**Kick-off: six-axis welding robot arm**

Our customers build welding cells for brackets, seat frames and exhaust parts. They need an arm to bolt into those cells. On their present arms the torch cable catches on clamps, and the forearm is too wide to reach between fixtures. We plan 400 arms a year. The control cabinet and the welding source already exist.

**Work to be done**
- MIG/MAG welding with 1.2 mm wire, 350 A at 60% duty.
- Reach 1,410 mm from the waist axis to the wrist centre.
- Payload 4 kg including the torch, centred up to 100 mm ahead of the tool flange and 50 mm off its axis. Another 10 kg of welding equipment at the elbow.
- Top speeds from waist to flange: 210, 210, 210, 420, 420 and 600 degrees/s.
- Waist travel at least 150 degrees each way.
- Repeatability 0.1 mm.

**Limits**
- The last 300 mm of the forearm, back from the wrist centre, must pass a 180 mm gap with its torch cable.
- At most 180 kg with feeder and torch, so that a cell's light hoist can lift it.
- Cabinet: six 200 V servo drives for 2.55 kW of motors in all, and a 24 V supply.
- Floor: four M16 anchors on a 300 mm square.
- Tool flange: six M4 on a 54 mm circle.

**Conditions**
- Spatter, fume and grinding dust, 0 to 45 °C, two shifts.
- If power fails, the arm must stay where it is and still know its position afterwards.
- A knocked torch must stop the arm. Welding current must not pass into the arm.
- ISO 10218-1 applies.

**Cost**
Aim for a factory cost of EUR 11,000 with feeder and torch, and keep tooling low enough for 400 a year. Layout, processes and suppliers are open.

# The design

## What stretches the arm

The worst static case is the arm straight out. I allow 16 kg for the lower arm with its reducer parts, 15 kg for the elbow, 8 kg for the forearm and 2 kg for the wrist. About the shoulder:

9.81 × (16 × 0.25 + 15 × 0.60 + 10 × 0.47 + 8 × 0.99 + 2 × 1.33 + 4 × 1.49) ≈ 340 N m

At the wrist, the payload sits √(236² + 50²) = 241 mm from the bend axis and gives 9.5 N m. With the wrist's own weight that is about 11 N m, which both roll and bend must hold.

Links of 580 mm and 650 mm, with a 160 mm shoulder offset and a 165 mm elbow rise, reach 160 + 580 + √(650² + 165²) = 1,410.6 mm.

## Where the torch cable runs

| Option | At the brief's limits | Result |
|---|---|---|
| Cable outside the wrist | Forearm cheek and wrist nose take 145 mm; a 20 mm cable bent to 60 mm inside radius adds 80 mm | 225 mm, too wide |
| Cable through roll axis and tool flange | Cheek, cable and guard take 156 mm | Chosen |
| Twist motor in the wrist, ahead of the bend axis | A 95 mm motor in place of 18 mm of mitre gears moves payload and nose 77 mm out: about 4 N m more | About 15 N m, over the roll drive's 14 |
| Twist motor in the forearm, with belt and gears | More parts, but a short wrist | Chosen |

The roll axis therefore needs a hollow reducer. The 20 mm cable runs in a 24 mm nylon tube. The wrist motors' leads lie outside that tube, inside a 36 mm acetal liner. Belts drive bend and twist from two motors in the forearm. The twist drive continues through the bend reducer by a cross shaft, mitre gears, a planetary reducer and a final gear pair.

## Six drives from 2.55 kW

| Axis | Needed, N m | Motor and ratio | Available, N m | Motor rpm at top speed |
|---|---|---|---|---|
| Waist | 660 peak | 750 W, 120:1 | 690 peak | 4,200 |
| Shoulder | 340 | 1 kW, 141:1 | 360 | 4,935 |
| Elbow | 85, by the same masses without the 10 kg of equipment, which balances | 500 W, 121:1 | 154 | 4,235 |
| Roll | 11 | 100 W, 66:1 | 14 | 4,620 |
| Bend | 11 | 100 W, 71:1 | 15 | 4,978 |
| Twist | 2 | 100 W, 48:1 | 6 | 4,800 |

The waist figure assumes 36 kg m², with the arm a little drawn in, brought to 3.67 rad/s in 0.2 s. Straight out, at about 44 kg m², it takes 0.24 s. The waist motor turns with the turret, so its 121:1 reducer acts as 120:1. The shoulder ratio is tight on both sides. At 121:1 the same motor gives 3.2 × 121 × 0.8 = 310 N m, which is too little. At 141:1 it holds the arm and stays just under its 5,000 rpm limit.

Waist, shoulder and elbow use cycloidal reducers whose own main bearings carry the links. Roll and bend use strain-wave units with crossed-roller bearings. A crossed-roller bearing also carries the flange spindle. An eccentric sleeve closes the last gear mesh, so that slack there doesn't reach the torch.

## Iron below, aluminium above

The lower arm's casting would weigh about 20 kg in iron, against 8 in aluminium. The extra 12 kg add 12 × 9.81 × 0.25 = 29 N m at the shoulder, which takes it beyond its motor's 360. So base and turret are ductile iron, and the main castings above them are aluminium.

The lower arm could be an open channel. I close it into a cored box, with the harness channel on its outside. By estimate this is five times as stiff in torsion, still to be tested.

| Pieces | Material | Process | What it asks of the shape |
|---|---|---|---|
| Base, turret | Ductile iron | Sand casting, milling | Draft, cores, 3 mm to machine |
| Lower arm, elbow housing and cover, forearm, belt cover, wrist body | Aluminium A356 | Sand casting, milling | Even walls; closed hollows need core holes |
| Input pinions, roll and twist gears | 16MnCr5 | Turning, hobbing, case hardening | Run-out for the hob |
| Spindle, roll shaft, cross shaft | 42CrMo4 | Turning, grinding | Ground seats |
| Connector and battery plates, hatch covers, feeder bracket | Steel S235 | Laser cutting, one bend in the bracket | Flat blanks |
| Cable clamps | Stainless 304 | Laser cutting, bending | Open bends |
| Liner, bore sleeve | Acetal | Turning | Snap ridges |
| Torch mount, feeder pad and bushes | Phenolic laminate | Turning, sawing | Plain shapes |

At 400 a year the cost aim decides for sand casting: patterns cost far less than metal moulds. It also decides for one reducer size at waist and shoulder, and one motor type for the last three axes.

## Cables past a turning waist

The waist motor's pinion fills the centre of its reducer, so the leads can't pass there. They lie instead in two nested spring sheaths that roll round the reducer at 116 mm radius. When the turret turns 170 degrees, the loop's bend rolls only 85. Each end is clamped to a hand-hole cover and comes out with it.

Motor cores then run in a 28 mm harness inside the lower arm's channel. The welding cable and gas hose go up outside it, under two clamps. The welding cable has 60 mm²: 350 × √0.6 = 271 A effective, or 4.5 A/mm².

## Stops and lost power

Every joint motor has a brake and an absolute encoder. Two lithium cells are to keep the turn counts; their board is drilled for the holders, but holders and cells aren't in the model yet.

A steel tooth under the turret meets a soft steel pin in a urethane sleeve at about 171 degrees. Peak drive torque puts 690 / 0.17 = 4.1 kN on the pin, which it bears unbent: 4.1 kN × 51 mm / 1,534 mm³ = 136 MPa, against a yield of 225. A full-speed crash of ½ × 36 × 3.67² = 240 J bends it, and it is then replaced; with the arm straight out it is nearer 300 J and bends the pin further. That the bent pin still stops the turret isn't shown: its bending has to be worked out with the motor still driving, and the pin made thicker if the tooth would slip past. The shoulder has steel dogs with urethane sleeves.

## Keeping the current in the torch

The feeder is live, so it stands on a 4 mm laminate pad, with insulating bushes round its bolts. At the flange a laminate mount carries the shock sensor. The sensor's normally closed contact stops the arm when the torch is knocked.

## Building and servicing it

1. Base, waist reducer, turret, then the waist motor with its pinion.
2. Sheath ends drawn out through the hand holes, clamped, and the holes closed.
3. Shoulder drive and lower arm, then the elbow with its reducer and motor.
4. Forearm screwed to the roll reducer from behind, and both put into the elbow.
5. Bend reducer, belts and conduit, then the wrist, built and meshed on the bench.
6. Harness, connector box, feeder and torch.

Waist grease goes in at the rear of the base and out on top. The cells are to come off with their own rear plate. A 6 mm pin and a 4 mm blade set the zeros.

## Check against the brief

| Target | Verdict |
|---|---|
| Reach 1,410 mm | Met, 1,410.6 mm |
| Payload 4 kg | Roll, bend and twist hold it. Shoulder 340 of 360 N m by estimated masses, cables not counted: to be confirmed by weighing |
| 10 kg at elbow | Bracket holds it: 100 N × 67 mm / 252 mm³ = 27 MPa beside its notch, where S235 yields at 235. Shoulder as above |
| Speeds | Met in motor rpm. With bend at full speed against it, twist needs 100 × 48 + 70 = 4,870 of its motor's 5,000 rpm. That is why its motor pulley has 25 teeth: with 24, at 50:1, it would need 5,073 rpm and miss by 1.5%. Torque at top speed is open: with gear losses, raising the straight arm takes 340 × 3.67 / 0.8 = 1,560 W from the 1 kW shoulder motor, and roll and bend take up to 11 × 7.33 / 0.7 = 115 W each from their 100 W motors, so these motors' torque curves have to be checked |
| Waist 150 degrees | Met, 170 |
| Repeatability 0.1 mm | To be tested; the twist drive's planetary reducer has 6 arcmin of slack, 2 at the flange, which alone can move a wire tip 110 mm off the axis by 0.06 mm |
| 180 mm gap | Met, 156 mm |
| 180 kg | Met by the specified 160 kg, which the summed weights of the pieces have still to confirm |
| 2.55 kW, 200 V, 24 V brakes | Met, 750 + 1,000 + 500 + 3 × 100 = 2,550 W |
| Floor and flange patterns | Met: four 18 mm holes on a 300 mm square, six M4 on 54 mm |
| 1.2 mm wire, 350 A at 60%; spatter, fume, dust, 0 to 45 °C, two shifts | To be tested |
| Holding and remembering position | Brakes provided, cells still to be added; to be tested |
| Torch knock, insulation | Provided; to be tested |
| ISO 10218-1 | Missed so far: the elbow has neither a hard stop nor a settled safety-rated limit. The rest is to be assessed; the wrist axes have no hard stops either |
| EUR 11,000 | Not costed; sand castings and shared drives serve it |

Weak spots that remain:
- The forearm can meet the shoulder, so the controller must limit elbow and shoulder travel together. Someone setting up the arm could be crushed there before the limit is reached, so it may then move only under an enabling switch and at no more than the 250 mm/s of ISO 10218-1. The elbow has no hard stop, so the limit itself must be safety-rated before release; whether the existing cabinet can do both has to be checked, and it may need an added safety module.
- The torch cable bends to about 40 mm radius at the end of the bend axis's travel, by estimate, and will wear there first. Its maker must be asked for the least radius it stands; if that is larger, the bend axis's travel must be shortened.
- The first natural frequency is estimated at only 20 Hz. The torch's swing has to be measured, and the controller's accelerations lowered if it spoils the weld path.
- Start and stop peaks exceed the reducers' ratings on five axes: 690 and 1,080 N m against 600 at waist and shoulder, 460 against 245 at the elbow, 42 against 30 at roll and 43 against 22 at bend. So they are ordered by start-stop rating as well, which the suppliers have yet to confirm: at least 1,080 N m at waist and shoulder, 460 at the elbow, 42 at roll and 43 at bend.

design.py (build123d, millimetres) builds the pieces and their assembly, and ends with product, the parts list, where each made piece names the folder of its shop programs. Part 1 of 4:

FILE: design.py
"""Six-axis arc welding robot with a through-arm torch cable: 1410 mm reach, 4 kg payload."""

import math
from functools import cache
from typing import NamedTuple

from build123d import *


SHOULDER_X, SHOULDER_Z = 160, 430
ARM_LENGTH, ELBOW_RISE, FOREARM_LENGTH, FLANGE_X = 580, 165, 650, 136
LEAN, PITCH, BEND, TWIST = 35, 17, 81, -80

# Castings, threads and fits
STOCK, DRAFT, LEAD = 3, 1.5, 0.5
COARSE = {3: 0.5, 4: 0.7, 5: 0.8, 6: 1, 8: 1.25, 10: 1.5, 12: 1.75}
CLEAR = {3: 3.4, 4: 4.5, 5: 5.5, 6: 6.6, 8: 9, 10: 11}
HEAD = {3: (5.5, 2.5), 4: (7, 3), 5: (8.5, 4), 6: (10, 5), 8: (13, 6), 10: (16, 8)}  # ISO 4762: head, key
PLAY, TIGHT, K5 = 0.04, 0.06, 0.006  # off a pilot that slides in; on a ground shaft that is pressed in; on a bearing's seat
DOWEL_TRAVEL, DOWEL_LEAD = 0.5, 0.3  # each way along a dowel's slot; lead-in of its slot or hole
BACKLASH = 0.06  # of the module, off each tooth
CORD, GROOVE_WIDTH, GROOVE_DEPTH = 2, 2.7, 1.5  # ISO 3601 O-rings
RING_LEAD, RING_ANGLE = 1, 30  # lead-in of a bore that takes one, a side
GASKET_T, GASKET = 1, 0.8  # free and squeezed
ZERO_PIN, ZERO_KEY = 6, 4  # gauges that set the zeros: a pin across J1 to J3, a blade across J4 to J6


class Cycloid(NamedTuple):
    """Catalogue sizes of a two-stage cycloidal reducer; lengths count from its output face."""
    flange_d: float
    body_d: float
    output_d: float
    length: float
    flange: tuple
    case_r: float
    case_m: int
    bolt_r: float
    bolt_m: int
    dowel_d: float
    module: float
    sun_teeth: int
    crank_teeth: int
    bolt_step: float


class Servo(NamedTuple):
    """Catalogue sizes of a servo motor; stator, brake and encoder are lengths behind its flange."""
    frame: float
    pilot_d: float
    bolt_r: float
    bolt_m: int
    shaft_d: float
    shaft: float
    stator: float
    brake: float
    encoder: float
    plugs: tuple  # threads of the power and the encoder plug


BIG = Cycloid(183, 151, 136, 68, (35, 55), 84, 8, 56, 10, 8, 1, 18, 54, 21)  # J1, 121:1
BIG_SLOW = BIG._replace(sun_teeth=16, crank_teeth=56)  # J2, 141:1
SMALL = Cycloid(133, 113, 102, 62, (32, 50), 61.5, 5, 42, 8, 6, 0.7, 18, 54, 23)  # J3, 121:1
CYCLOID_PINS, CASE_SCREWS = 40, 12
CRANKS, DOWEL_ANGLE = (0, 120, 240), 180
OUTPUT_PILOT, GREASE_GAP, MOTOR_WALL = 6, 3, 18
MOTOR_THREAD = {6: 12.5, 8: 11}  # blind, so that the grease stays in
BONDED_SEAL = {6: (6.7, 10, 1), 8: (8.7, 16, 2), 10: (10.7, 20, 2.5)}  # under the bolts that stand in the grease
HUB_D, SEAL_D, SEAL_WIDTH, SEAL_DEPTH, KEY_WIDTH = 32, 45, 7, 12, 6  # DIN 3760 seal, DIN 6885 key
WAIST_SERVO = Servo(80, 70, 45, 6, 19, 35, 85, 35, 28, (12, 12))
SHOULDER_SERVO = Servo(100, 95, 57.5, 8, 19, 35, 76, 28, 22, (12, 12))
ELBOW_SERVO = Servo(80, 70, 45, 6, 19, 35, 60, 30, 26, (12, 12))
WRIST_SERVO = Servo(40, 30, 23, 4, 8, 25, 50, 25, 20, (12, 8))

# Base and connector box
FOOT_PITCH, FOOT_R, FOOT_Z, ANCHOR_D = 300, 30, 25, 18  # four M16 anchors
BASE_R, BASE_TOP, BASE_FLOOR, BASE_WALL = 160, 166, 18, 11
PEDESTAL_R = 95
WAIST_Z = 180  # output face of the J1 reducer
PAD_X, PAD_TOP = -182, 148
CABLE_WAY = (-55, 55, 98, 138, 12)
BOX_X, BOX_HALF, BOX_Z, BOX_WALL = -228, 80, (85, 255), 6
BOX_SCREWS = [(y, z) for y in (-63, 63) for z in (112, 136)]
EARTH, LUG_END = (-63, 124), (10, 0, 14)
PLATE_T, PANEL_Z, BATTERY_Z = 4, (BOX_Z[0], 172.5), (173.5, BOX_Z[1])
PLATE_SCREWS = [(y, z) for z in (95, 160, 186, 245) for y in (-70, 70)]
SOCKETS, SOCKET_D, SOCKET_PITCH = [(-42, 127), (42, 127)], 40, 39.7  # MIL-DTL-5015 shell 28
INLET = (0, 119)
WELD_D, HOSE_D = 15, 8  # 60 mm2 welding cable; gas hose
BASE_LEADS = {"J1 power": (-40, 110, 6, -1, 0, -8), "J2 power": (-40, 118, 7, -1, -6.5, -5), "power trunk": (-40, 129, 10, -1, -5.5, 4), "J1 encoder": (30, 110, 5, -1, 6, -7), "J2 encoder": (40, 118, 5, -1, 1, -2),
              "signal trunk": (40, 129, 10, -1, 5.5, 4.5), "gas": (0, 110, HOSE_D, 1, 8, 0), "weld": (0, 124, WELD_D, 1, -4, 0)}  # y and z where they enter the base, diameter, sheath, place in it outward and upward
LOOP_R, SHEATH_D, SHEATH_PITCH, SHEATH_GRIP = 116, 25, 27, 8  # two nested loops round J1
LOOP_Z, TRUNK_PITCH, TRUNK_RISE = (BASE_FLOOR + SHEATH_PITCH, 248), 11, 9  # middles of the loops' lower and upper legs; the trunks leave side by side over them
HATCH_Y, HATCH_Z, HATCH_SIZE, HATCH_WAY, HATCH_T = 158, (78, 258), (108, 86), (72, 62), 3  # hand holes at their ends, in base and turret
HATCH_SCREWS = [(u, v) for u in (-45, 45) for v in (-30, 30)]
LOOP_SLACK = 14  # degrees that the bights lie beyond the middle of their room at rest
LOOP_CLAMP, LOOP_SCREWS = (16, 58), [(0, -18), (0, 18)]
GREASE_INLET, GREASE_TUBE = (16, 10), 6  # on the rear pad
LID_Z, LID_SIZE, LID_WAY, LID_T = 226, (136, 44), (104, 32), 3
LID_SCREWS = [(-60, LID_Z), (60, LID_Z)]
BOARD_SIZE, BOARD_T, BOARD_Z, BOARD_PLUG, SPACER = (104, 44), 1.6, 214, 32, 10
BOARD_HOLES = [(u, v) for u in (-47, 47) for v in (-17, 17)]
CELL_HOLDERS, HOLDER_HOLES, HOLDER_HOLE_D = [(16, 10), (16, -10)], [(-2.75, -6), (-49.25, 6)], 2.65  # Keystone 2460, from its plus pin
STOP_X, STOP_D, STOP_SOCKET, STOP_Z = 170, 25, 40, (110, 167)  # J1's stop pin, from its lug to its top
STOP_LUG, STOP_HALF, STOP_SLEEVE = 201, 26, (33, 20)
WAIST_DOG, DOG_FOOT, DOG_TOOTH, STOP_SCREWS = (-175, -151), (55, 10), (15, 18, 15), [(-162, -19), (-162, 19)]
DOG_D, DOG_LENGTH, DOG_SOCKET = 20, 18, 16  # J2's dogs

# Turret
SKIRT_R, SKIRT_Z, DECK_Z = 177, 170, 312
WELL_R, WELL_Z, WEB_Z = 88, 224, 198
ADAPTER_D, ADAPTER_PILOT, ADAPTER_T, ADAPTER_R = 160, 131, 10, 73
OUTPUT_Y, DRUM_Y, DRUM_R = -165, -139, 106  # output faces of the J2 and J3 reducers; rim of their drums
BUFFER_Y, BUFFER_R, BUFFER_ANGLES, BUFFER_D, EAR_T = -121, 146, (-109, 158.5), 32, 24
TURRET_SOCKET, TURRET_SOCKET_Y, SPIGOT_D, FITTING_R, HARNESS_TURNS = (-10, 272), -147, 36, 24, (12, -114)
TERMINAL, TERMINAL_TURN, LEAD_HOLE, GROMMET_D = (-98, -58), 250, (-60, 96), 26

# Lower arm: z runs along it
ARM_IN, ARM_PARTING, ARM_OUT, ARM_WALL, ARM_HUB_R = -142, -150, -232, 7, 100
ARM_OUTLINE = [(0, 0, ARM_HUB_R), (146, 190, -120), (276, 420, -250), (0, ARM_LENGTH, 67), (-214, 175, -150)]
DISH_Y, HEAD_Y = -182, -180
ARM_COVER_X, ARM_COVER_Z, ARM_COVER_T = (-62, 24), (140, 434), 3
CLAMP_Z, CLAMP_X, CLAMP_PITCH, CLAMP_T = (180, 372), -19, 64, 1.5
ARM_SCREWS = [(CLAMP_X + s * CLAMP_PITCH / 2, z) for z in CLAMP_Z for s in (-1, 1)]
CLAMP_PLATE_T, SADDLE_OFFSET, SADDLE_PITCH = 3, 15, 50
ARM_DOG, ARM_HOLES = (-20, 145), [(-32, 226), (-2, 250), (-32, 340), (-2, 400)]  # stop dog; tooling holes
ARM_HOLE_D, CHANNEL_Y, TIE_HOLES = 7, -196, ARM_HOLES[::2]
BEAM_X, BEAM_Y, BEAM_WEB = (-53, 15), -151, 8  # the closed box under the harness channel
BEAM_ROOF = [(-187, 168), (CHANNEL_Y, 200), (CHANNEL_Y, 410), (-187, 440), (-187, 490)]
CORE_HOLES, CORE_HOLE_D = [(CLAMP_X, z) for z in (194, 300, 464)], 32
HARNESS_D, HARNESS_Y = 28, -214

# Elbow: x runs along the forearm, J3 lies ELBOW_RISE under the origin
ELBOW_REAR, ELBOW_FRONT, ELBOW_NOSE_R, COVER_REAR = -10, 90, 71, -85
ELBOW_ROWS = [(-16, -75, 75, -70, 98, 14, 14, 14, 14), (58, -75, 75, -96, 82, 14, 14, 14, 14), (73, -69, 69, -91, 75, 18, 18, 20, 20), (80, -56, 56, -58, 58, 28, 28, 28, 28)]
COVER_ROWS = [(COVER_REAR, -55, 55, -42, 86, 12, 12, 12, 12), (-81, -62, 62, -48, 92, 13, 13, 13, 13), (-70, -67, 67, -54, 96, 14, 14, 14, 14), (-7, -75, 75, -71, 98, 14, 14, 14, 14)]
COVER_SCREWS = [(y, z) for y in (-58, 58) for z in (-52, 80)]
ELBOW_SOCKET, ELBOW_SOCKET_Y, ELBOW_LEAD_HOLE = (-40, -14), -75, (9, -24)
ELBOW_NIPPLE, ELBOW_NIPPLE_Z, ELBOW_PAD = (41, 0), 90, (-6, 24, -54, -36)  # the nipple feeds the J4 gears
BRACKET_SCREWS = [(y, z) for y in (-36, 36) for z in (-24, 20)]
ROLL_X, ROLL_RING_X, ROLL_RING_D, ROLL_BOLT_R, ROLL_PILOT, ROLL_DOWEL_R = 92, 72, 130, 60.5, 70, 44  # output of the J4 reducer
BULKHEAD, ROLL_CASE_PILOT, ROLL_CASE_R = (48, 58), 82, 46
GEAR_PLATE, GEAR_PLATE_R = (19, 29), 56
ROLL_TEETH, ROLL_MODULE, WAVE_D, WAVE_CAM, WAVE_BORE, WAVE_X, WAVE_BOLT_R = (35, 77), 1, 60, 80, 47, 41, 26.75
ROLL_OFFSET = ROLL_MODULE * sum(ROLL_TEETH) / 2
CABLE_BORE, SLEEVE_D, SLEEVE_X, SLEEVE_WALL = 40, 46, COVER_REAR + 1.5, 4
THIN = (45, 58, 7)  # bearing 6809
TINY = (5, 11, 5)  # bearing 685
CONDUIT_D, CONDUIT_WALL, CONDUIT_X, LEAD_CLIP_X = 24, 1, (SLEEVE_X - 2.5, 468), 250  # the torch cable's own tube
ROLL_LEADS = [(-13, -8), (13, -8), (-15, 2), (10, 11)]  # those of J5 and J6 lie outside it

# Forearm
FOREARM_FLANGE_D, FOREARM_FLANGE_T = 134, 10
CHEEK_IN, SEAM_Y, BELT_COVER_Y, GUARD_Y, GUARD_T = -54, -71, -104, 42, 10
NECK_ROWS = [(96, -49, 49, -49, 49, 27, 27, 27, 27), (282, -49, 49, -49, 53, 27, 27, 27, 27), (318, -60, 46, -54, 50, 20, 12, 14, 28), (346, -68, 45, -68, 46, 6, 4, 12, 24), (448, -68, 45, -68, 37, 6, 4, 10, 18), (469, -66, 45, -64, 34, 6, 4, 10, 17)]
CHEEK_OUTLINE = [(340, -47, 22), (470, 231, 300), (FOREARM_LENGTH, 0, 41), (520, 218, -200), (340, 10, 22)]
GUARD_OUTLINE = [(352, -52, 16), (450, 232, 300), (FOREARM_LENGTH, -4, 39), (520, 222, -200), (334, 20, 12), (334, -36, 12)]
TIP_LUG = (FOREARM_LENGTH + 40.5, 0)
BELT_SCREWS = [(410, -64.5), (482, -63), (556, -49), (616, -38), (612, 28), (520, 12), (440, 18), (372, 23), TIP_LUG]
GUARD_SCREWS = [(340, -36), (340, 18), (440, 18), (460, -44)]
MOTOR_BAY, BAY_FLOOR = (350, 454, -61, 4), -66
BEND_MOTOR, TWIST_MOTOR, TENSION = (379, -40), (429, -33), 1.5
BEND_Y, BEND_OUTPUT_D, BEND_BODY_D, BEND_FLANGE_D, BEND_FLANGE, BEND_CASE_R = -49, 48, 56, 70, (12, 19.5), 32  # flat size 17 strain wave unit
BELT_PITCH, BELT_WIDTH, BEND_PULLEYS, TWIST_PULLEYS, BELT_Y = 3, 6, (27, 24), (25, 25), (-80, -88.5)  # HTD 3M
PULLEY_HUB, PULLEY_LENGTH = 5.5, 13.5
HUB_KEY, PLANET_KEY, CROSS_PIN = (3, 1.2), (2, 0.8), (1.5, 12)  # DIN 6885 keys: width, height over the shaft; ISO 8752 pin

# Wrist: x runs along J6
WRIST_R, WRIST_Y, NOSE_R, NOSE_X, CAP_X = 34, (-51, -17), 40.5, (80, 117), 126
TWIST_TEETH, TWIST_MODULE, TWIST_GEAR_X, TWIST_BACKLASH = (22, 66), 0.8, 88, 0.01
TWIST_OFFSET = TWIST_MODULE * sum(TWIST_TEETH) / 2
PLANET_D, PLANET_X, PLANET_RATIO = 22, (18, 58), 16
QUILL_D, QUILL_END, QUILL_THROW, QUILL_LOCKS = 25, 86, 0.2, (46, 70)  # eccentric sleeve that sets the mesh
PINION_BEARING, PINION_BEARINGS, PINION_SHANK = (12, 21, 5), (62, 81), 12.01  # two 6801 on an m5 shank
MITRE_TEETH, MITRE_MODULE, MITRE_BACK = 20, 0.8, 17
ROLLER = (50, 66, 8)  # crossed roller bearing 5008
BEARING_X, CAP_R, CAP_NIP = 106, 36.5, 0.4  # the cap bears on the outer ring and stands off the nose
TAIL_BORE, TAIL_GAP = 43, 0.2  # gap seal round the spindle's tail
WRIST_BOLT_R, WRIST_BOLTS = 19, (65, 115, 245, 295)
WRIST_DOWEL = [(0, WRIST_BOLT_R)]  # slides into its blind hole, and the wrist body shuts it in
FLANGE_D, FLANGE_T, FLANGE_R = 62, 8, 27  # tool flange: six M4 and a dowel

# Welding equipment
MOUNT_D, SENSOR_X, SENSOR_R, HOLDER_X = 70, 166, 15.5, (222, 250)
NECK_D, NECK_WALL, NECK_R, NECK_ANGLE, NECK_START, NECK_END, NOZZLE_END = 16, 2.5, 60, 45, 132, 60, 117
NOZZLE_D, NOZZLE_LENGTH = 21, 43
FEEDER_Z, PAD_T, BUSH_D, BUSH_T = -52, 4, 14, 3  # the feeder is live: a pad and two bushes insulate it
SHELF_Z, BRACKET_T, BRACKET_R, FEEDER_SCREWS = FEEDER_Z - PAD_T, 6, 8, [(-128, 0), (-176, 0)]

CENTRE = [(0, 0)]
SHOULDER, ELBOW_TOP, ELBOW_AXIS, WRIST_AXIS = (SHOULDER_X, SHOULDER_Z), (0, ARM_LENGTH), (0, -ELBOW_RISE), (FOREARM_LENGTH, 0)


# Datums, outlines and patterns
class Side(NamedTuple):
    """A face square to an axis: the way it looks and where it lies. u and v are the other two axes."""
    way: str
    level: float

    @property
    def axis(self):
        return "XYZ".index(self.way[1])

    @property
    def sign(self):
        return 1 if self.way[0] == "+" else -1

    @property
    def out(self):
        return Vector(*(self.sign * (k == self.axis) for k in range(3)))

    @property
    def plane(self):
        return Plane(self.point(), self.point(1) - self.point(), (Plane.YZ, Plane.XZ, Plane.XY)[self.axis].z_dir)

    def point(self, u=0, v=0, up=0):
        xyz = [u, v]
        xyz.insert(self.axis, self.level + self.sign * up)
        return Vector(*xyz)

    def sunk(self, depth):
        return Side(self.way, self.level - self.sign * depth)

    def place(self, u=0, v=0, up=0, turn=0):
        return Plane(self.point(u, v, up), self.plane.x_dir, self.out).location * Rot(0, 0, turn)

    def places(self, spots, up=0):
        return [self.place(u, v, up) for u, v in spots]


def polar(r, angles, at=(0, 0)):
    return [(at[0] + r * math.cos(math.radians(a)), at[1] + r * math.sin(math.radians(a))) for a in angles]


def circle_of(count, r, at=(0, 0)):
    return polar(r, [(k + 0.5) * 360 / count for k in range(count)], at)


def output_bolts(size, at=(0, 0)):
    return polar(size.bolt_r, [a + 60 + k * size.bolt_step for a in CRANKS for k in (-1, 0, 1)], at)


def crank_radius(size):
    return size.module * (size.sun_teeth + size.crank_teeth) / 2


def reduction(size):
    return 1 + CYCLOID_PINS * size.crank_teeth / size.sun_teeth


def output_dowel(size):
    return polar(crank_radius(size), [DOWEL_ANGLE])


def grease_ports(servo, at=(0, 0)):
    return polar(servo.frame / 2 + 6, (0, 180), at)


def tangents(circles, inset=0):
    """The straight runs between circles (u, v, r) that are passed anticlockwise; a negative r is a hollow."""
    runs = []
    for (u0, v0, r0), (u1, v1, r1) in zip(circles, circles[1:] + circles[:1]):
        angle = math.atan2(v1 - v0, u1 - u0) - math.acos((r0 - r1) / math.hypot(u1 - u0, v1 - v0))
        normal = Vector(math.cos(angle), math.sin(angle))
        runs.append((Vector(u0, v0) + normal * (r0 - inset), Vector(u1, v1) + normal * (r1 - inset)))
    return runs


def outline(circles, inset=0):
    runs, edges = tangents(circles, inset), []
    for (start, end), (following, _) in zip(runs, runs[1:] + runs[:1]):
        edges.append(Edge.make_line(start, end))
        if (following - end).length > 1e-6:
            edges.append(Edge.make_tangent_arc(end, end - start, following))
    return Face(Wire(edges))


def corners(points):
    """The circles that round the corners (u, v, r) of an anticlockwise polygon."""
    circles = []
    for k, (u, v, *r) in enumerate(points):
        here, r = Vector(u, v), r[0] if r else 0
        come = (here - Vector(*points[k - 1][:2])).normalized()
        go = (Vector(*points[(k + 1) % len(points)][:2]) - here).normalized()
        turn = come.cross(go).Z
        centre = here + (go - come) * (r / abs(turn)) if r else here
        circles.append((centre.X, centre.Y, math.copysign(r, turn)))
    return circles


def oblong(u0, u1, v0, v1, r):
    return [(u0 + r, v0 + r, r), (u1 - r, v0 + r, r), (u1 - r, v1 - r, r), (u0 + r, v1 - r, r)]


def window(size, r, v=0):
    return oblong(-size[0] / 2, size[0] / 2, v - size[1] / 2, v + size[1] / 2, r)


def connector_screws(turn=0, at=(0, 0)):
    return polar(FITTING_R, [turn + a for a in (75, 180, 285)], at)


def terminal_screws(turn=0, at=(0, 0)):
    return polar(FITTING_R, (turn + 50, turn + 230), at)


def slot(at, travel, d):
    return [(at[0] - travel, at[1], d / 2), (at[0] + travel, at[1], d / 2)]


# Bodies
def slab(side, circles, height, edge=0, inset=0, draft=DRAFT):
    """An outline drawn out of a side with draft, its far edge rounded."""
    with BuildPart() as body:
        loft([side.plane * outline(circles, inset), side.sunk(-height).plane * outline(circles, inset + height * math.tan(math.radians(draft)))], ruled=True)
        if edge:
            fillet(body.faces().sort_by(Axis((0, 0, 0), side.out))[-1].edges(), edge)
    return body.part


def prism(side, circles, height):
    with BuildPart() as body:
        extrude(side.plane * outline(circles), height, side.out)
    return body.part


def turned(profile, place=Location()):
    """A half section (r, z) or (r, z, corner radius), anticlockwise, revolved about z."""
    with BuildPart() as body:
        revolve(Plane.XZ * outline(corners(profile)), Axis.Z)
    return place * body.part


def tube(d, z0, z1, bore=0, place=Location()):
    return turned([(bore / 2, z0), (d / 2, z0), (d / 2, z1), (bore / 2, z1)], place)


def stepped(start, steps, lead=LEAD, inside=False):
    """The line (r, z) along steps (diameter, end) of a shaft or a bore, with a lead-in on each edge that stands out."""
    sign, line, z = -1 if inside else 1, [], start
    for k, (d, end, *own) in enumerate(steps):
        r, edge = d / 2, own[0] if own else lead
        first, last = (min(edge, sign * (d - steps[n][0]) / 2) if 0 <= n < len(steps) else edge for n in (k - 1, k + 1))
        line += [(r - sign * first, z), (r, z + edge)] if first > 0 else [(r, z)]
        line += [(r, end - edge), (r - sign * last, end)] if last > 0 else [(r, end)]
        z = end
    return line[:1] + [here for before, here in zip(line, line[1:]) if math.dist(before, here) > 1e-6]


class Turning(NamedTuple):
    """A turned piece: its outside and its bore as lines (r, z), and its grooves (root diameter, from, to)."""
    outside: list
    inside: list = []
    grooves: list = []


def revolved(shape):
    """Adds a turned piece to the part that is being built."""
    add(turned(shape.outside + (shape.inside[::-1] or [(0, shape.outside[-1][1]), (0, shape.outside[0][1])])))
    for root, z0, z1 in shape.grooves:
        add(tube(root + 20, z0, z1, root), mode=Mode.SUBTRACT)


def flank(module, teeth, backlash=BACKLASH):
    """Radius and half the tooth's angle at the root, the base, the middle and the tip of a 20 degree involute."""
    pitch, pressure = module * teeth / 2, math.radians(20)
    base, root, tip = pitch * math.cos(pressure), pitch - 1.25 * module, pitch + module

    def half(r):
        roll = math.acos(min(base / r, 1))
        return math.degrees((math.pi / 2 - backlash) / teeth + math.tan(pressure) - pressure - math.tan(roll) + roll)

    start = max(base, root + 0.2 * module)
    return [(r, half(r)) for r in (root, start, (start + tip) / 2, tip)]


def spur_teeth(module, teeth, z0, z1, backlash=BACKLASH):
    """Cuts the tooth gaps of a spur gear; one tooth stands on +x."""
    step, side = 360 / teeth, flank(module, teeth, backlash)
    left, right = [polar(r, [a])[0] for r, a in side], [polar(r, [step - a])[0] for r, a in side]
    beyond = polar(side[-1][0] + module, (side[-1][1], step - side[-1][1]))
    with BuildSketch(Plane.XY.offset(z0)) as gap:
        with BuildLine():
            Polyline(left[1], left[0], right[0], right[1])
            ThreePointArc(*right[1:])
            Polyline(right[3], beyond[1], beyond[0], left[3])
            ThreePointArc(*left[1:])
        make_face()
    cutter = extrude(gap.sketch, z1 - z0, (0, 0, 1), mode=Mode.PRIVATE)
    with PolarLocations(0, teeth):
        add(cutter, mode=Mode.SUBTRACT)


def tip_d(module, teeth):
    return round(module * (teeth + 2) - 0.04, 2)


def shaft_key(d, z0, z1, key=HUB_KEY):
    add(block(d / 2 - 1, d / 2 + key[1], 0.01 - key[0] / 2, key[0] / 2 - 0.01, z0, z1))


def keyway_top(bore, key=HUB_KEY):
    return bore / 2 + key[1] + 0.2


def keyway(bore, z0, z1, key=HUB_KEY):
    add(block(0, keyway_top(bore, key), -key[0] / 2, key[0] / 2, z0, z1), mode=Mode.SUBTRACT)


def pin_holes(d, *levels):
    """Across a shaft or hub, for spring pins."""
    drill(Side("+X", d / 2), [(0, z) for z in levels], CROSS_PIN[0], d)


def holes(side, spots, d, depth):
    """Plain holes in a sheet or a bought part."""
    sink(side, spots, [(0, -depth), (d / 2, -depth), (d / 2, 0), (0, 0)])


def boss(place, r, height, edge=2, draft=2):
    return turned([(0, 0), (r, 0), (r - height * math.tan(math.radians(draft)), height, edge), (0, height)], place)


def block(x0, x1, y0, y1, z0, z1):
    return Solid.make_box(x1 - x0, y1 - y0, z1 - z0, Plane((x0, y0, z0)))


def hull(rows, fullness, crown=2.5):
    """A loft along x through rows (x, y0, y1, z0, z1, four corner cuts); top and bottom rise to the parting at y = 0."""
    sections = []
    for x, y0, y1, z0, z1, a, b, c, d in rows:
        rise = max(-y0, y1) * math.tan(math.radians(crown))
        points = [(y0 + a, z0, a), (0, z0 - rise, 0), (y1 - b, z0, b), (y1, z0 + b, b), (y1, z1 - c, c), (y1 - c, z1, c), (0, z1 + rise, 0), (y0 + d, z1, d), (y0, z1 - d, d), (y0, z0 + a, a)]
        sections.append(Plane.YZ.offset(x) * outline(corners([(y, z, cut * fullness) for y, z, cut in points])))
    with BuildPart() as body:
        loft(sections, ruled=True)
    return body.part


# Machined features. Each cuts the part that is being built, and is noted in CUTS for its program.
class Cut(NamedTuple):
    kind: str
    side: Side
    spots: list
    d: float = 0
    depth: float = 0
    above: float = 0
    pitch: float = 0
    through: bool = False
    sealed: bool = False


CUTS = []


def sink(side, spots, profile):
    cutter = turned(profile)
    add([place * cutter for place in side.places(spots)], mode=Mode.SUBTRACT)


def skim(side, circles, above=STOCK + 1):
    """An open face."""
    CUTS.append(Cut("face", side, circles, above=above))
    add(prism(side, circles, above), mode=Mode.SUBTRACT)


def pocket(side, circles, depth, above=0):
    CUTS.append(Cut("pocket", side, circles, depth=depth, above=above))
    add(prism(side.sunk(depth), circles, depth + above), mode=Mode.SUBTRACT)


def recess(side, spots, d, depth=0, above=0):
    """A counterbore, spot face or clearance bore with a flat floor."""
    CUTS.append(Cut("recess", side, spots, d, depth, above))
    sink(side, spots, [(0, -depth), (d / 2, -depth), (d / 2, above), (0, above)])


def seat(side, spots, d, depth, sealed=False):
    """An H7 bore with a lead-in; that of a sealed one is wider than its O-ring."""
    CUTS.append(Cut("seat", side, spots, d, depth, sealed=sealed))
    wide, long = (RING_LEAD, RING_LEAD / math.tan(math.radians(RING_ANGLE))) if sealed else (LEAD, LEAD)
    sink(side, spots, [(0, -depth), (d / 2, -depth), (d / 2, -long), (d / 2 + wide, 0), (0, 0)])


def drill(side, spots, d, depth, above=0):
    """A hole through a wall of that depth."""
    CUTS.append(Cut("drill", side, spots, d, depth, above, through=True))
    sink(side, spots, [(0, -depth - 1), (d / 2, -depth - 1), (d / 2, above), (0, above)])


def ream(side, spots, d, depth):
    """An H7 dowel hole with a lead-in."""
    CUTS.append(Cut("ream", side, spots, d, depth))
    sink(side, spots, [(0, -depth - 1), (d / 2 - 0.1, -depth - 1), (d / 2 - 0.1, -depth), (d / 2, -depth), (d / 2, -DOWEL_LEAD), (d / 2 + DOWEL_LEAD, 0), (0, 0)])


def dowel_slot(side, at, r, angle, d, depth):
    """Points at the pilot bore: the pilot centres the joint, and the dowel only clocks it between the flanks"""
    ends = [(*polar(r + travel, [angle], at)[0], d / 2) for travel in (-DOWEL_TRAVEL, DOWEL_TRAVEL)]
    CUTS.append(Cut("slot", side, ends, d, depth))
    add([prism(side.sunk(depth), ends, depth), slab(side.sunk(DOWEL_LEAD), ends, DOWEL_LEAD, draft=-45)], mode=Mode.SUBTRACT)


def tap(side, spots, m, depth, through=False, pitch=0, above=0):
    """A tapped hole; a blind one is drilled three pitches deeper."""
    pitch = pitch or COARSE[m]
    CUTS.append(Cut("tap", side, spots, m, depth, above, pitch, through))
    core, end = (m - pitch) / 2, depth + 3 * pitch
    floor = [(0, -depth - 2 * pitch), (m / 2, -depth - 2 * pitch)] if through else [(0, -end), (core, -end), (core, -depth), (m / 2, -depth)]
    sink(side, spots, [*floor, (m / 2, above), (0, above)])


def case_seat(side, at, size):
    """What takes a cycloidal reducer's case: its spigot bore and screw ring."""
    seat(side, [at], size.body_d, size.length + GREASE_GAP - size.flange[1], sealed=True)
    tap(side, circle_of(CASE_SCREWS, size.case_r, at), size.case_m, size.case_m + 9)


def output_seat(side, at, size):
    """What takes its output flange: pilot bore and dowel slot."""
    seat(side.sunk(-OUTPUT_PILOT), [at], size.output_d, OUTPUT_PILOT, sealed=True)
    dowel_slot(side, at, crank_radius(size), DOWEL_ANGLE, size.dowel_d, 9)


def motor_seat(side, at, servo):
    """What takes a main motor: pilot bore, shaft seal, four screws and two grease ports."""
    seat(side, [at], servo.pilot_d, 4)
    seat(side.sunk(4), [at], SEAL_D, SEAL_DEPTH - 4)
    recess(side.sunk(SEAL_DEPTH), [at], HUB_D + 4, MOTOR_WALL - SEAL_DEPTH + 1)
    tap(side, circle_of(4, servo.bolt_r, at), servo.bolt_m, MOTOR_THREAD[servo.bolt_m])
    tap(side, grease_ports(servo, at), 8, MOTOR_WALL, through=True)


def zero_notch(side, at, angle, r, depth):
    """Runs out from radius r; it lines up with its fellow across the joint at that joint's zero"""
    pocket(side, [(*polar(r + out, [angle], at)[0], ZERO_KEY / 2) for out in (ZERO_KEY / 2, 10)], depth)


def hatch_screws(z):
    return [(u, z + v) for u, v in HATCH_SCREWS]


def hatch_pad(foot, z):
    half = HATCH_SIZE[0] / 2 + 6
    return slab(Side("+Z", foot), oblong(-half, half, 120, HATCH_Y + 5.5, 8), z + HATCH_SIZE[1] / 2 + 4 - foot, 3)


def hatch(z, depth):
    pocket(HATCH, window((HATCH_SIZE[0] + 30, HATCH_SIZE[1] + 18), 11, z + 8), 0, 6)
    pocket(HATCH, window(HATCH_WAY, 9, z), depth)
    tap(HATCH, hatch_screws(z), 5, 10)


# Faces that several pieces share
HATCH = Side("+Y", HATCH_Y)
WAIST_SEAT = Side("+Z", WAIST_Z - BIG.flange[1])
WAIST_MOTOR_FACE = Side("+Z", WELL_Z + ADAPTER_T)
SHOULDER_MOTOR_FACE = Side("+Y", OUTPUT_Y + BIG.length + GREASE_GAP + MOTOR_WALL)
ELBOW_MOTOR_FACE = Side("+Y", OUTPUT_Y + SMALL.length + GREASE_GAP + MOTOR_WALL)
SUMP, DRAINS = Side("-Z", 95), polar(30, (0, 120, 240))  # tooling holes; the first takes the grease tube of J1
DECK, EYE_HOLES = Side("+Z", DECK_Z), polar(114, (25, 150))  # for M10 lifting eyes
LIFTING_PAD, PAD_EYE = Side("+Z", 544), [(145, -107)]  # the third eye: the folded robot hangs upright from all three
PAD_SCREWS = polar(21, (0, 180), PAD_EYE[0])  # for the shipping brace
WAIST_ZERO, ELBOW_ZERO = polar(163, [155]), 80  # pin holes
SHOULDER_ZERO, ELBOW_PIN = (99.5, [65]), (0, -ELBOW_RISE - ELBOW_ZERO)
CHEEK_FLOOR, CHEEK_HOLES = Side("-Y", SEAM_Y + 11), [(496, -40), (496, -8), (546, -8)]  # tooling holes
DOG_SEAT, EARS, STOP_LOCK = Side("+Y", ARM_IN - 2), Side("-Y", BUFFER_Y), (STOP_X, STOP_Z[0] - STOP_SOCKET / 2)
FEET = circle_of(4, FOOT_PITCH / math.sqrt(2))
BUFFERS = polar(BUFFER_R, [90 - a for a in BUFFER_ANGLES], SHOULDER)
TWIST_DRIVE = (-TWIST_OFFSET, 0)
SOCKET_SCREWS = [spot for at in SOCKETS for spot in circle_of(4, SOCKET_PITCH / math.sqrt(2), at)]
SPACERS = [(u, BOARD_Z + v) for u, v in BOARD_HOLES]


# Base
@cache
def base_casting():
    floor, top = Side("+Z", -STOCK), WAIST_SEAT.level + STOCK
    feet = [c for (x, y), a in zip(FEET, (90, 180, 270, 0)) for c in ((x, y, FOOT_R), (*polar(236, [a])[0], -90))]
    inner = BASE_R - BASE_WALL
    with BuildPart() as casting:
        add(boss(floor.place(), BASE_R, BASE_TOP + STOCK, 3, 1.3))
        add(slab(floor, feet, FOOT_Z + 2 * STOCK, 5, draft=3))
        add(slab(floor, oblong(PAD_X - 5, -110, -BOX_HALF - 2, BOX_HALF + 2, 12), PAD_TOP + STOCK, 4, draft=1.3))
        add(slab(floor, oblong(125, STOP_LUG, -STOP_HALF, STOP_HALF, 16), STOP_Z[0] + 2 * STOCK))
        add(hatch_pad(-STOCK, HATCH_Z[0]))
        # cable chamber round the reducer's pedestal
        add(turned([(0, top - 21), (70, top - 21, 3), (72, top), (PEDESTAL_R, top, 2), (PEDESTAL_R + 3, BASE_FLOOR, 8), (inner - 7, BASE_FLOOR, 8), (inner - 3, BASE_TOP + 1), (0, BASE_TOP + 1)]), mode=Mode.SUBTRACT)
        add(boss(floor.place(), PEDESTAL_R - 12, SUMP.level + STOCK, 10, 3), mode=Mode.SUBTRACT)
    return casting.part


def make_base():
    under, pad, lug, ledge = Side("-Z", 0), Side("-X", PAD_X), Side("+Z", STOP_Z[0]), Side("+Z", PAD_TOP - 2)
    with BuildPart() as base:
        add(base_casting())
        tap(SUMP, DRAINS, 8, 12, through=True)
        skim(under, oblong(-220, 220, -200, 200, 5))
        ream(under, [(-165, 0), (185, 0)], 10, 12)  # floor dowels
        recess(WAIST_SEAT, CENTRE, 2 * PEDESTAL_R + 4, above=STOCK)
        case_seat(WAIST_SEAT, (0, 0), BIG)
        recess(Side("+Z", FOOT_Z), FEET, 36, above=STOCK)
        drill(under, FEET, ANCHOR_D, FOOT_Z + STOCK)
        recess(lug, [(STOP_X, 0)], STOP_SLEEVE[0] + 2, above=BASE_TOP - lug.level)
        ream(lug, [(STOP_X, 0)], STOP_D, STOP_SOCKET - 1)
        recess(ledge, WAIST_ZERO, 10, above=STOCK)
        ream(ledge, WAIST_ZERO, ZERO_PIN, 10)
        hatch(HATCH_Z[0], 22)
        tap(Side("+Y", STOP_HALF - 2), [STOP_LOCK], 8, STOP_HALF - 2 - STOP_D / 2, through=True)
        skim(pad, oblong(-100, 100, -10, 160, 5), 7)
        pocket(pad, oblong(*CABLE_WAY), 50)
        tap(pad, [*BOX_SCREWS, EARTH], 6, 12)
        drill(pad, [GREASE_INLET], 9, 103)
        tap(pad, [GREASE_INLET], 10, 10, pitch=1)
    return base.part


@cache
def connector_box_casting():
    mouth, rim = Side("+X", BOX_X - STOCK), oblong(-BOX_HALF, BOX_HALF, *BOX_Z, 10)
    depth = PAD_X - BOX_X + STOCK
    with BuildPart() as casting:
        add(slab(mouth, rim, depth + 2, 4))
        add(slab(mouth, oblong(-BOX_HALF, BOX_HALF, *BOX_Z, 12), depth - BOX_WALL, 3, inset=BOX_WALL), mode=Mode.SUBTRACT)
        add([boss(place, 8, depth - 3, 1, DRAFT) for place in Side("-X", PAD_X - 3).places(PLATE_SCREWS)])
        add(slab(mouth, window((2 * BOX_HALF - BOX_WALL, 10), 3, (PANEL_Z[1] + BATTERY_Z[0]) / 2), 10, 2))  # carries the gasket behind the plates' joint
    return casting.part


def make_connector_box():
    front, rear, whole = Side("+X", PAD_X), Side("-X", BOX_X + GASKET), oblong(-90, 90, 75, 265, 5)
    with BuildPart() as box:
        add(connector_box_casting())
        skim(front, whole)
        pocket(front, oblong(*CABLE_WAY), BOX_WALL + 1)
        pocket(front, window(LID_WAY, 7, LID_Z), BOX_WALL + 1)
        drill(front, [*BOX_SCREWS, EARTH], CLEAR[6], BOX_WALL)
        tap(front, LID_SCREWS, 4, BOX_WALL, through=True)
        skim(rear, whole)
        tap(rear, PLATE_SCREWS, 5, 12)
    return box.part


# Turret
TURRET_ROOM = [(100, SKIRT_Z - STOCK), (140, SKIRT_Z - STOCK), (129, DECK_Z - 12, 10), (101, DECK_Z - 12, 6)]
COLUMN = [(216, [(52, -96, 34), (96, -54, 36), (106, 0, 34), (70, -20, 20)]), (266, [(56, -98, 30), (126, -78, 32), (122, -8, 32), (90, -30, 20)]), (316, [(56, -102, 16), (190, -90, 24), (152, -34, 24), (112, -52, 16)]),
          (366, [(64, -103, 12), (232, -100, 14), (216, -82, 14), (108, -84, 14)]), (416, [(76, -102, 10), (244, -102, 10), (238, -95, 10), (90, -95, 10)])]
COLUMN_ROOM = [(260, [(88, -80, 8), (104, -62, 8), (114, -40, 8)]), (280, [(86, -80, 10), (134, -84, 10), (128, -36, 10)]), (304, [(92, -88, 10), (160, -86, 10), (143, -42, 10)]),
               (324, [(100, -88, 10), (184, -87, 10), (162, -60, 10)]), (337, [(112, -87, 6), (196, -87, 6), (184, -73, 6)])]  # cored out from the cable room to an even wall


@cache
def turret_skin():
    back = SHOULDER_MOTOR_FACE.level + STOCK
    width = back - DRUM_Y + STOCK
    with BuildPart() as skin:
        add(turned([(0, SKIRT_Z - STOCK), (SKIRT_R, SKIRT_Z - STOCK), (SKIRT_R - 1, 197, 3), (169, 198, 2), (168, 210, 4), (151, 213, 8), (141, DECK_Z, 14), (0, DECK_Z)], Rot(0, 0, 135)))
        loft([Plane.XY.offset(z) * outline(circles) for z, circles in COLUMN])
        add(turned([(0, 0), (DRUM_R, 0, 2), (DRUM_R - 2, width, 18), (0, width)], Side("+Y", DRUM_Y - STOCK).place(*SHOULDER, turn=-90)))
        for ear, root in zip(BUFFERS, polar(DRUM_R - 24, [90 - a for a in BUFFER_ANGLES], SHOULDER)):
            add(slab(Side("+Y", BUFFER_Y - STOCK), [(*ear, 18), (*root, 32)], EAR_T + STOCK, 4))
        add(slab(Side("+Z", 512), oblong(112, 178, -124, -92, 10), 34, 5, draft=4))  # lifting pad
        add([boss(place, 18, 30, 6) for place in Side("+Y", -124).places(polar(DRUM_R - 10, (-28, -2), SHOULDER))])
        add(slab(Side("+Z", 204), oblong(TURRET_SOCKET[0] - 36, TURRET_SOCKET[0] + 36, TURRET_SOCKET_Y - 5, -120, 10), 100, 5))
        add(hatch_pad(196, HATCH_Z[1]))
    return skin.part


@cache
def column_room():
    with BuildPart() as room:
        loft([Plane.XY.offset(z) * outline(circles) for z, circles in COLUMN_ROOM], ruled=True)
    return room.part


@cache
def turret_casting():
    floor = WELL_Z + STOCK
    with BuildPart() as casting:
        add(turret_skin())
        add(turned(TURRET_ROOM), mode=Mode.SUBTRACT)
        add(column_room(), mode=Mode.SUBTRACT)
        # motor well
        add(turned([(0, WEB_Z + STOCK), (60, WEB_Z + STOCK, 3), (62, floor), (WELL_R, floor, 5), (WELL_R + 4, 360), (0, 360)], Rot(0, 0, 135)), mode=Mode.SUBTRACT)
        add(turned([(0, 0), (89, 0), (87, 29, 3), (72, 29), (71, 45, 3), (0, 45)], Side("+Y", DRUM_Y - STOCK).place(*SHOULDER)), mode=Mode.SUBTRACT)
    return casting.part


def make_turret():
    under, well, deck = Side("-Z", SKIRT_Z), Side("+Z", WELL_Z), Side("+Z", DECK_Z - 2)
    rim, flange, socket = Side("-Y", DRUM_Y), Side("-Y", OUTPUT_Y + BIG.flange[1]), Side("-Y", TURRET_SOCKET_Y)
    with BuildPart() as turret:
        add(turret_casting())
        tap(DECK, EYE_HOLES, 10, 13, through=True)
        skim(under, oblong(-190, 190, -190, 190, 5))
        recess(under, CENTRE, BIG.body_d + 4, WAIST_Z - OUTPUT_PILOT - SKIRT_Z)
        output_seat(Side("-Z", WAIST_Z), (0, 0), BIG)
        recess(Side("-Z", WAIST_Z), CENTRE, HUB_D + 8, WEB_Z - WAIST_Z + STOCK + 1)
        pocket(under, oblong(WAIST_DOG[0] - 12, WAIST_DOG[1] + 6, -DOG_FOOT[0] / 2 - 0.1, DOG_FOOT[0] / 2 + 0.1, 5.5), DOG_FOOT[1])
        tap(under.sunk(DOG_FOOT[1]), STOP_SCREWS, 6, 12)
        ream(under, WAIST_ZERO, ZERO_PIN, 43)
        recess(LIFTING_PAD, PAD_EYE, 22, above=STOCK)
        recess(LIFTING_PAD, PAD_SCREWS, 15, above=STOCK)
        tap(LIFTING_PAD, PAD_EYE, 10, 16)
        tap(LIFTING_PAD, PAD_SCREWS, 8, 14)
        recess(well, CENTRE, ADAPTER_D + 3, above=STOCK)
        seat(well, CENTRE, ADAPTER_PILOT, WELL_Z - WEB_Z, sealed=True)
        drill(Side("+Z", WEB_Z), output_bolts(BIG), CLEAR[BIG.bolt_m], WEB_Z - WAIST_Z)
        tap(well, circle_of(6, ADAPTER_R), 6, 12)
        recess(deck, [LEAD_HOLE], 36, above=3)
        pocket(deck, [(*spot, 17) for spot in terminal_screws(TERMINAL_TURN, TERMINAL)], 0, 3)
        recess(deck, [TERMINAL, LEAD_HOLE], GROMMET_D, 20)
        tap(deck, terminal_screws(TERMINAL_TURN, TERMINAL), 4, 11, through=True)
        recess(rim, [SHOULDER], 2 * DRUM_R + 4, above=STOCK)
        recess(rim, [SHOULDER], BIG.flange_d + 2, flange.level - DRUM_Y)
        case_seat(flange, SHOULDER, BIG)
        ream(rim, polar(*SHOULDER_ZERO, SHOULDER), ZERO_PIN, 10)
        recess(EARS, BUFFERS, BUFFER_D + 46, above=STOCK)
        seat(EARS, BUFFERS, DOG_D, DOG_SOCKET)
        tap(EARS.sunk(DOG_SOCKET), BUFFERS, 8, EAR_T - DOG_SOCKET, through=True)
        recess(socket, [TURRET_SOCKET], 2 * FITTING_R + 10, above=5)
        recess(socket, [TURRET_SOCKET], SPIGOT_D, 25)
        tap(socket, connector_screws(HARNESS_TURNS[0], TURRET_SOCKET), 4, 10)
        recess(SHOULDER_MOTOR_FACE, [SHOULDER], 142, above=24)
        motor_seat(SHOULDER_MOTOR_FACE, SHOULDER, SHOULDER_SERVO)
        hatch(HATCH_Z[1], 36)
    return turret.part


# Lower arm
@cache
def beam_room():
    """The hollow of the box, and the three holes that carry its core"""
    (_, start), (_, end) = BEAM_ROOF[0], BEAM_ROOF[-1]
    with BuildPart() as room:
        add(prism(Side("+X", BEAM_X[0]), corners([(BEAM_Y, start, 10), (BEAM_Y, end, 10), *((y + BEAM_WEB, z, 10) for y, z in BEAM_ROOF[::-1])]), BEAM_X[1] - BEAM_X[0]))
        fillet(room.faces().filter_by(Plane.YZ).edges(), 5)
        add([boss(place, CORE_HOLE_D / 2 - 2, 40, 0) for place in Side("+Y", BEAM_Y - 2).places(CORE_HOLES)])
    return room.part


@cache
def lower_arm_casting():
    top = ARM_OUT - STOCK
    depth = ARM_PARTING - top
    outward, inward, mouth = Side("-Y", ARM_PARTING), Side("+Y", ARM_PARTING), Side("+Y", top)
    wall = ARM_WALL + 1
    rim = [(-260, -120), (-190, -120), (-190, 20, 120), (top - 1, ARM_COVER_Z[0] + 4), (top - 1, ARM_COVER_Z[1] - 10), (-214, 530, 200), (-210, 670), (-260, 670)]
    web = [(DISH_Y + 4, BEAM_ROOF[0][1] - 32), (DISH_Y + 4, BEAM_ROOF[-1][1] + 24), *BEAM_ROOF[:0:-1]]
    with BuildPart() as casting:
        add(slab(outward, ARM_OUTLINE, depth))
        add(slab(inward, ARM_OUTLINE, ARM_IN - ARM_PARTING, 6))
        for lug, height in ((oblong(-88, -50, 108, 142, 14), 70), (oblong(0, 35, 176, 250, 12), 26), (oblong(0, 42, 428, 476, 12), 22)):  # sling lugs
            add(slab(outward, lug, height, 6))
            add(slab(inward, lug, 7, 5))
        add(slab(inward, oblong(-17, 17, -ARM_HUB_R - 2, -84, 3), ARM_IN - ARM_PARTING))  # gate pad
        add(slab(outward, oblong(-17, 17, -ARM_HUB_R - 2, -84, 3), 3))
        add(slab(mouth, ARM_OUTLINE, DISH_Y - 2 - top, 5, inset=wall), mode=Mode.SUBTRACT)
        add(prism(Side("+X", BEAM_X[0] - 6), corners(web), BEAM_X[1] - BEAM_X[0] + 12))
        add([boss(place, 11, depth - 1, 1, DRAFT) for place in outward.places(ARM_SCREWS)])
        add(beam_room(), mode=Mode.SUBTRACT)
        add(slab(Side("-Y", HEAD_Y), [(-58, 504, 4.5), (42, 533, 4.5)], 36, 2))  # rib under the head
        add(prism(Side("+X", -120), corners(rim), 240), mode=Mode.SUBTRACT)
        add(prism(Side("+X", -80), corners([(-260, 432), (-188, 440, 14), (-188, 492, 14), (-260, 500)]), 34), mode=Mode.SUBTRACT)  # the harness leaves here
    return casting.part


def make_lower_arm():
    inner, outer, output = Side("+Y", ARM_IN), Side("-Y", ARM_OUT), Side("+Y", OUTPUT_Y)
    with BuildPart() as arm:
        add(lower_arm_casting())
        drill(inner, ARM_HOLES, ARM_HOLE_D, ARM_IN - CHANNEL_Y)
        skim(outer, oblong(-90, 50, 110, 470, 5))
        tap(outer, ARM_SCREWS, 5, 14)
        pocket(inner, oblong(-28, 28, -112, -70, 11), 0, STOCK + 1)
        pocket(inner, oblong(-32, 32, -126, -ARM_HUB_R - 0.3, 11), 12)
        for at, size, floor in (((0, 0), BIG, Side("-Y", DISH_Y)), (ELBOW_TOP, SMALL, Side("-Y", HEAD_Y))):
            recess(floor, output_bolts(size, at), BONDED_SEAL[size.bolt_m][1] + 1.5, above=10)
            drill(floor, output_bolts(size, at), CLEAR[size.bolt_m], OUTPUT_Y - floor.level)
            recess(inner, [at], size.body_d + 4, ARM_IN - OUTPUT_Y - OUTPUT_PILOT, above=1)
            output_seat(output, at, size)
            recess(output, [at], 24, 6)  # room for the pinion's screw
            recess(floor, [at], 14, above=5)
            tap(floor, [at], 8, OUTPUT_Y - 4 - floor.level)  # grease leaves here, on the far side of the reducer from its inlet
        recess(inner, CORE_HOLES, CORE_HOLE_D, ARM_IN - BEAM_Y + 1)
        ream(inner, [*polar(*SHOULDER_ZERO), (0, ARM_LENGTH - ELBOW_ZERO)], ZERO_PIN, 45)
        recess(DOG_SEAT, [ARM_DOG], DOG_D + 4, above=2)
        seat(DOG_SEAT, [ARM_DOG], DOG_D, DOG_SOCKET)
        tap(DOG_SEAT.sunk(DOG_SOCKET), [ARM_DOG], 8, 17)
    return arm.part


# Elbow
@cache
def elbow_skin():
    web = corners([(-14, -150, 20), (56, -200, 22), (118, -118, 30), (122, -73, 9), (2, -73, 8)])
    root = corners([(-14, -154, 16), (40, -184, 18), (66, -160, 16), (44, -112, 12), (0, -98, 8)])
    with BuildPart() as skin:
        add(hull(ELBOW_ROWS, 1.5))
        add(turned([(0, 50), (ELBOW_NOSE_R + 1, 50), (ELBOW_NOSE_R, ELBOW_FRONT + STOCK, 2), (0, ELBOW_FRONT + STOCK + 4)], Side("+X", 0).place(turn=90)))
        add(turned([(0, 0), (73.5, 0, 2), (77, 86, 8), (0, 86)], Side("+Y", DRUM_Y - STOCK).place(*ELBOW_AXIS, turn=90)))
        add(slab(Side("+Y", DRUM_Y - STOCK), [(*ELBOW_PIN, 7), (0, ELBOW_PIN[1] + 12, 9)], 78, draft=-2.3))  # rib for the zero pin
        loft([Plane.XZ * outline(web), Plane.XZ.offset(70) * outline(web, 2), Plane.XZ.offset(112) * outline(root)], ruled=True)
        add(slab(Side("+Y", 0), web, 28, 5))
        add(slab(Side("-Y", -70), oblong(*ELBOW_PAD, 5), 9, 2, draft=5))
        add(prism(Side("+Z", -80), corners([(-30, -80), (ELBOW_REAR - 2.5, -80), (ELBOW_REAR - 5, 0), (ELBOW_REAR - 2.5, 80), (-30, 80)]), 190), mode=Mode.SUBTRACT)  # draft on the rear
    return skin.part


@cache
def elbow_room():
    """The J4 gear room behind the bulkhead, and the bores through the nose"""
    with BuildPart() as room:
        add(hull([(-40, -68, 68, -63, 92, 13, 13, 13, 13), (GEAR_PLATE[1] - STOCK, -67, 67, -66, 84, 13, 13, 13, 13)], 1.5))
        for y, z in COVER_SCREWS:
            add(prism(Side("+X", -41), [(y, z, 8), (y * 1.4, z + math.copysign(14, z), 14)], 70), mode=Mode.SUBTRACT)
        add(turned([(0, 20), (47, 20), (46, 45), (37, 45), (37, 61), (61, 61), (61.6, 97), (57, 99), (56, 119), (0, 122)], Side("+X", 0).place(turn=90)))
    return room.part

@cache
def elbow_motor_room():
    """The pocket of the J3 motor and the hollow of the web, open to the left"""
    floor = ELBOW_MOTOR_FACE.level + STOCK
    with BuildPart() as room:
        add(boss(Side("-Y", 60).place(*ELBOW_AXIS, turn=180), 66, 60 - floor, 3, DRAFT))
        add(slab(Side("-Y", 40), corners([(20, -150, 10), (60, -178, 10), (110, -113, 12), (111, -90, 9), (56, -100, 14)]), 98, 4))
    return room.part


def elbow_reducer_room():
    return turned([(0, 0), (64.5, 0), (63.5, 24, 3), (53.5, 24), (53, 39, 3), (0, 39)], Side("+Y", DRUM_Y - STOCK).place(*ELBOW_AXIS))


@cache
def elbow_housing_casting():
    with BuildPart() as casting:
        add(elbow_skin())
        add(elbow_room(), mode=Mode.SUBTRACT)
        add(elbow_motor_room(), mode=Mode.SUBTRACT)
        add(elbow_reducer_room(), mode=Mode.SUBTRACT)
    return casting.part


def gear_plate_outline(margin=0):
    return [(0, 0, GEAR_PLATE_R + 5 + margin), (14, ROLL_OFFSET + 14, 10 + margin), (-14, ROLL_OFFSET + 14, 10 + margin)]


def make_elbow_housing():
    rim, flange = Side("-Y", DRUM_Y), Side("-Y", OUTPUT_Y + SMALL.flange[1])
    front, rear, plate = Side("+X", ELBOW_FRONT), Side("-X", ELBOW_REAR), Side("-X", GEAR_PLATE[1])
    with BuildPart() as housing:
        add(elbow_housing_casting())
        recess(rim, [ELBOW_AXIS], 156, above=STOCK)
        recess(rim, [ELBOW_AXIS], SMALL.flange_d + 2, flange.level - DRUM_Y)
        case_seat(flange, ELBOW_AXIS, SMALL)
        recess(rim, [ELBOW_PIN], 24, above=STOCK)
        ream(rim, [ELBOW_PIN], ZERO_PIN, 10)
        recess(ELBOW_MOTOR_FACE, [ELBOW_AXIS], 116, above=STOCK + 1)
        motor_seat(ELBOW_MOTOR_FACE, ELBOW_AXIS, ELBOW_SERVO)
        recess(Side("+Y", -ELBOW_SOCKET_Y), [ELBOW_LEAD_HOLE], GROMMET_D, 10)
        recess(front, CENTRE, 2 * ELBOW_NOSE_R + 1, above=8)
        recess(front, CENTRE, ROLL_RING_D + 2, ELBOW_FRONT - BULKHEAD[1])
        zero_notch(front, (0, 0), 90, ELBOW_NOSE_R - 8, 4)
        seat(Side("+X", BULKHEAD[1]), CENTRE, ROLL_CASE_PILOT, 14)
        drill(Side("+X", BULKHEAD[1]), circle_of(8, ROLL_CASE_R), CLEAR[4], 13)
        skim(rear, oblong(-85, 85, -78, 110, 5), 6)
        tap(rear, COVER_SCREWS, 5, 13)
        pocket(plate, gear_plate_outline(1), 0, STOCK + 1)
        recess(plate, CENTRE, 2 * ROLL_CASE_R + 9, BULKHEAD[0] - GEAR_PLATE[1])
        recess(plate, [(0, ROLL_OFFSET)], 41, 17)
        tap(plate, circle_of(4, GEAR_PLATE_R), 4, 12)
        tap(Side("+Z", ELBOW_NIPPLE_Z), [ELBOW_NIPPLE], 6, 14, through=True)
    return housing.part


def corner_bay(y, z, r):
    return [(y, z, r), (y + math.copysign(18, y), z + math.copysign(24, z), r + 16)]


@cache
def elbow_cover_room():
    with BuildPart() as room:
        add(hull([(-78, -54, 54, -41, 85, 11, 11, 11, 11), (-69, -62, 62, -49, 91, 12, 12, 12, 12), (-7, -70, 70, -66, 93, 12, 12, 12, 12)], 1.5))
        for y, z in COVER_SCREWS:
            add(slab(Side("+X", -80), corner_bay(y, z, 13), 76), mode=Mode.SUBTRACT)
    return room.part


@cache
def elbow_cover_casting():
    mouth = Side("-X", ELBOW_REAR + STOCK)
    with BuildPart() as casting:
        add(hull(COVER_ROWS, 1.5))
        add(slab(mouth, oblong(ELBOW_SOCKET_Y - 3, -56, ELBOW_SOCKET[1] - 32, ELBOW_SOCKET[1] + 32, 7), 64, 4))
        add([slab(Side("-X", ELBOW_REAR - 12), corner_bay(y, z, 6.5), 70, draft=-DRAFT) for y, z in COVER_SCREWS], mode=Mode.SUBTRACT)
        add(elbow_cover_room(), mode=Mode.SUBTRACT)
    return casting.part


def make_elbow_cover():
    joint, rear, socket = Side("+X", ELBOW_REAR), Side("-X", COVER_REAR), Side("-Y", ELBOW_SOCKET_Y)
    with BuildPart() as cover:
        add(elbow_cover_casting())
        skim(joint, oblong(-90, 90, -85, 110, 5))
        drill(joint, COVER_SCREWS, CLEAR[5], 10)
        recess(Side("-X", ELBOW_REAR - 10), COVER_SCREWS, 11, above=2.5)
        for side in (Side("-X", SLEEVE_X), Side("+X", SLEEVE_X + SLEEVE_WALL)):
            recess(side, CENTRE, SLEEVE_D + 8, above=STOCK)
        seat(Side("-X", SLEEVE_X), CENTRE, SLEEVE_D, SLEEVE_WALL + 1)
        tap(rear, BRACKET_SCREWS, 5, 7, through=True)
        recess(socket, [ELBOW_SOCKET], 2 * FITTING_R + 10, above=4)
        recess(socket, [ELBOW_SOCKET], SPIGOT_D, 15)
        tap(socket, connector_screws(HARNESS_TURNS[1], ELBOW_SOCKET), 4, 13, through=True)
    return cover.part


# Forearm
def tip_lug(side, height):
    return slab(side, [(*TIP_LUG, 5.5), (TIP_LUG[0] - 18, 0, 17)], height, 2)


@cache
def forearm_skin():
    edge, front = FOREARM_FLANGE_D / 2, NECK_ROWS[-1][0]
    with BuildPart() as skin:
        add(hull(NECK_ROWS, 0.6))
        add(prism(Side("+Z", -80), corners([(front, 0), (front + 5, 0), (front + 5, 50), (front - 1.5, 50)]), 130), mode=Mode.SUBTRACT)  # draft on the front
        add(turned([(0, -6), (edge, -2), (edge, FOREARM_FLANGE_T + 1), (0, FOREARM_FLANGE_T + 5)], Side("+X", ROLL_X).place(turn=90)))
        add(slab(Side("+Y", SEAM_Y), CHEEK_OUTLINE, CHEEK_IN + 2 - SEAM_Y, 5))
        add(slab(Side("-Y", SEAM_Y), CHEEK_OUTLINE, STOCK))
        add(tip_lug(Side("+Y", SEAM_Y - STOCK), 19))
        loft([Plane.XZ.offset(55) * outline([(455, -44, 14), (548, -30, 10), (548, -4, 10), (455, 4, 12)]), Plane.XZ.offset(27) * outline([(450, -41, 12), (464, -40, 10), (464, 2, 10), (450, 2, 10)])], ruled=True)  # gusset
    return skin.part


@cache
def forearm_room():
    """The cable way through the neck, and the bay of the wrist motors"""
    with BuildPart() as room:
        add(hull([(60, -27, 27, -27, 27, 15, 15, 15, 15), (106, -28, 28, -28, 28, 15, 15, 15, 15), (122, -42, 42, -42, 42, 23, 23, 23, 23), (282, -42, 42, -42, 46, 23, 23, 23, 23), (322, -52, 33, -47, 43, 17, 8, 8, 24),
                  (352, -61, 33, MOTOR_BAY[2], 39, 6, 4, 6, 21), (452, -61, 33, MOTOR_BAY[2], 30, 6, 4, 6, 15)], 0.6))
        add(tube(CABLE_BORE + 2, 440, 500, place=Side("+X", 0).place(turn=90)))
    return room.part


@cache
def forearm_casting():
    with BuildPart() as casting:
        add(forearm_skin())
        add(forearm_room(), mode=Mode.SUBTRACT)
        add(slab(Side("+Y", SEAM_Y - STOCK), [(492, -38, 14), (590, -18, 14), (590, 2, 14), (492, -10, 14)], 14, 4, draft=3), mode=Mode.SUBTRACT)
    return casting.part


def motor_screws(at):
    """The diagonal that lies clear of the belts."""
    return polar(WRIST_SERVO.bolt_r, (135, 315), at)
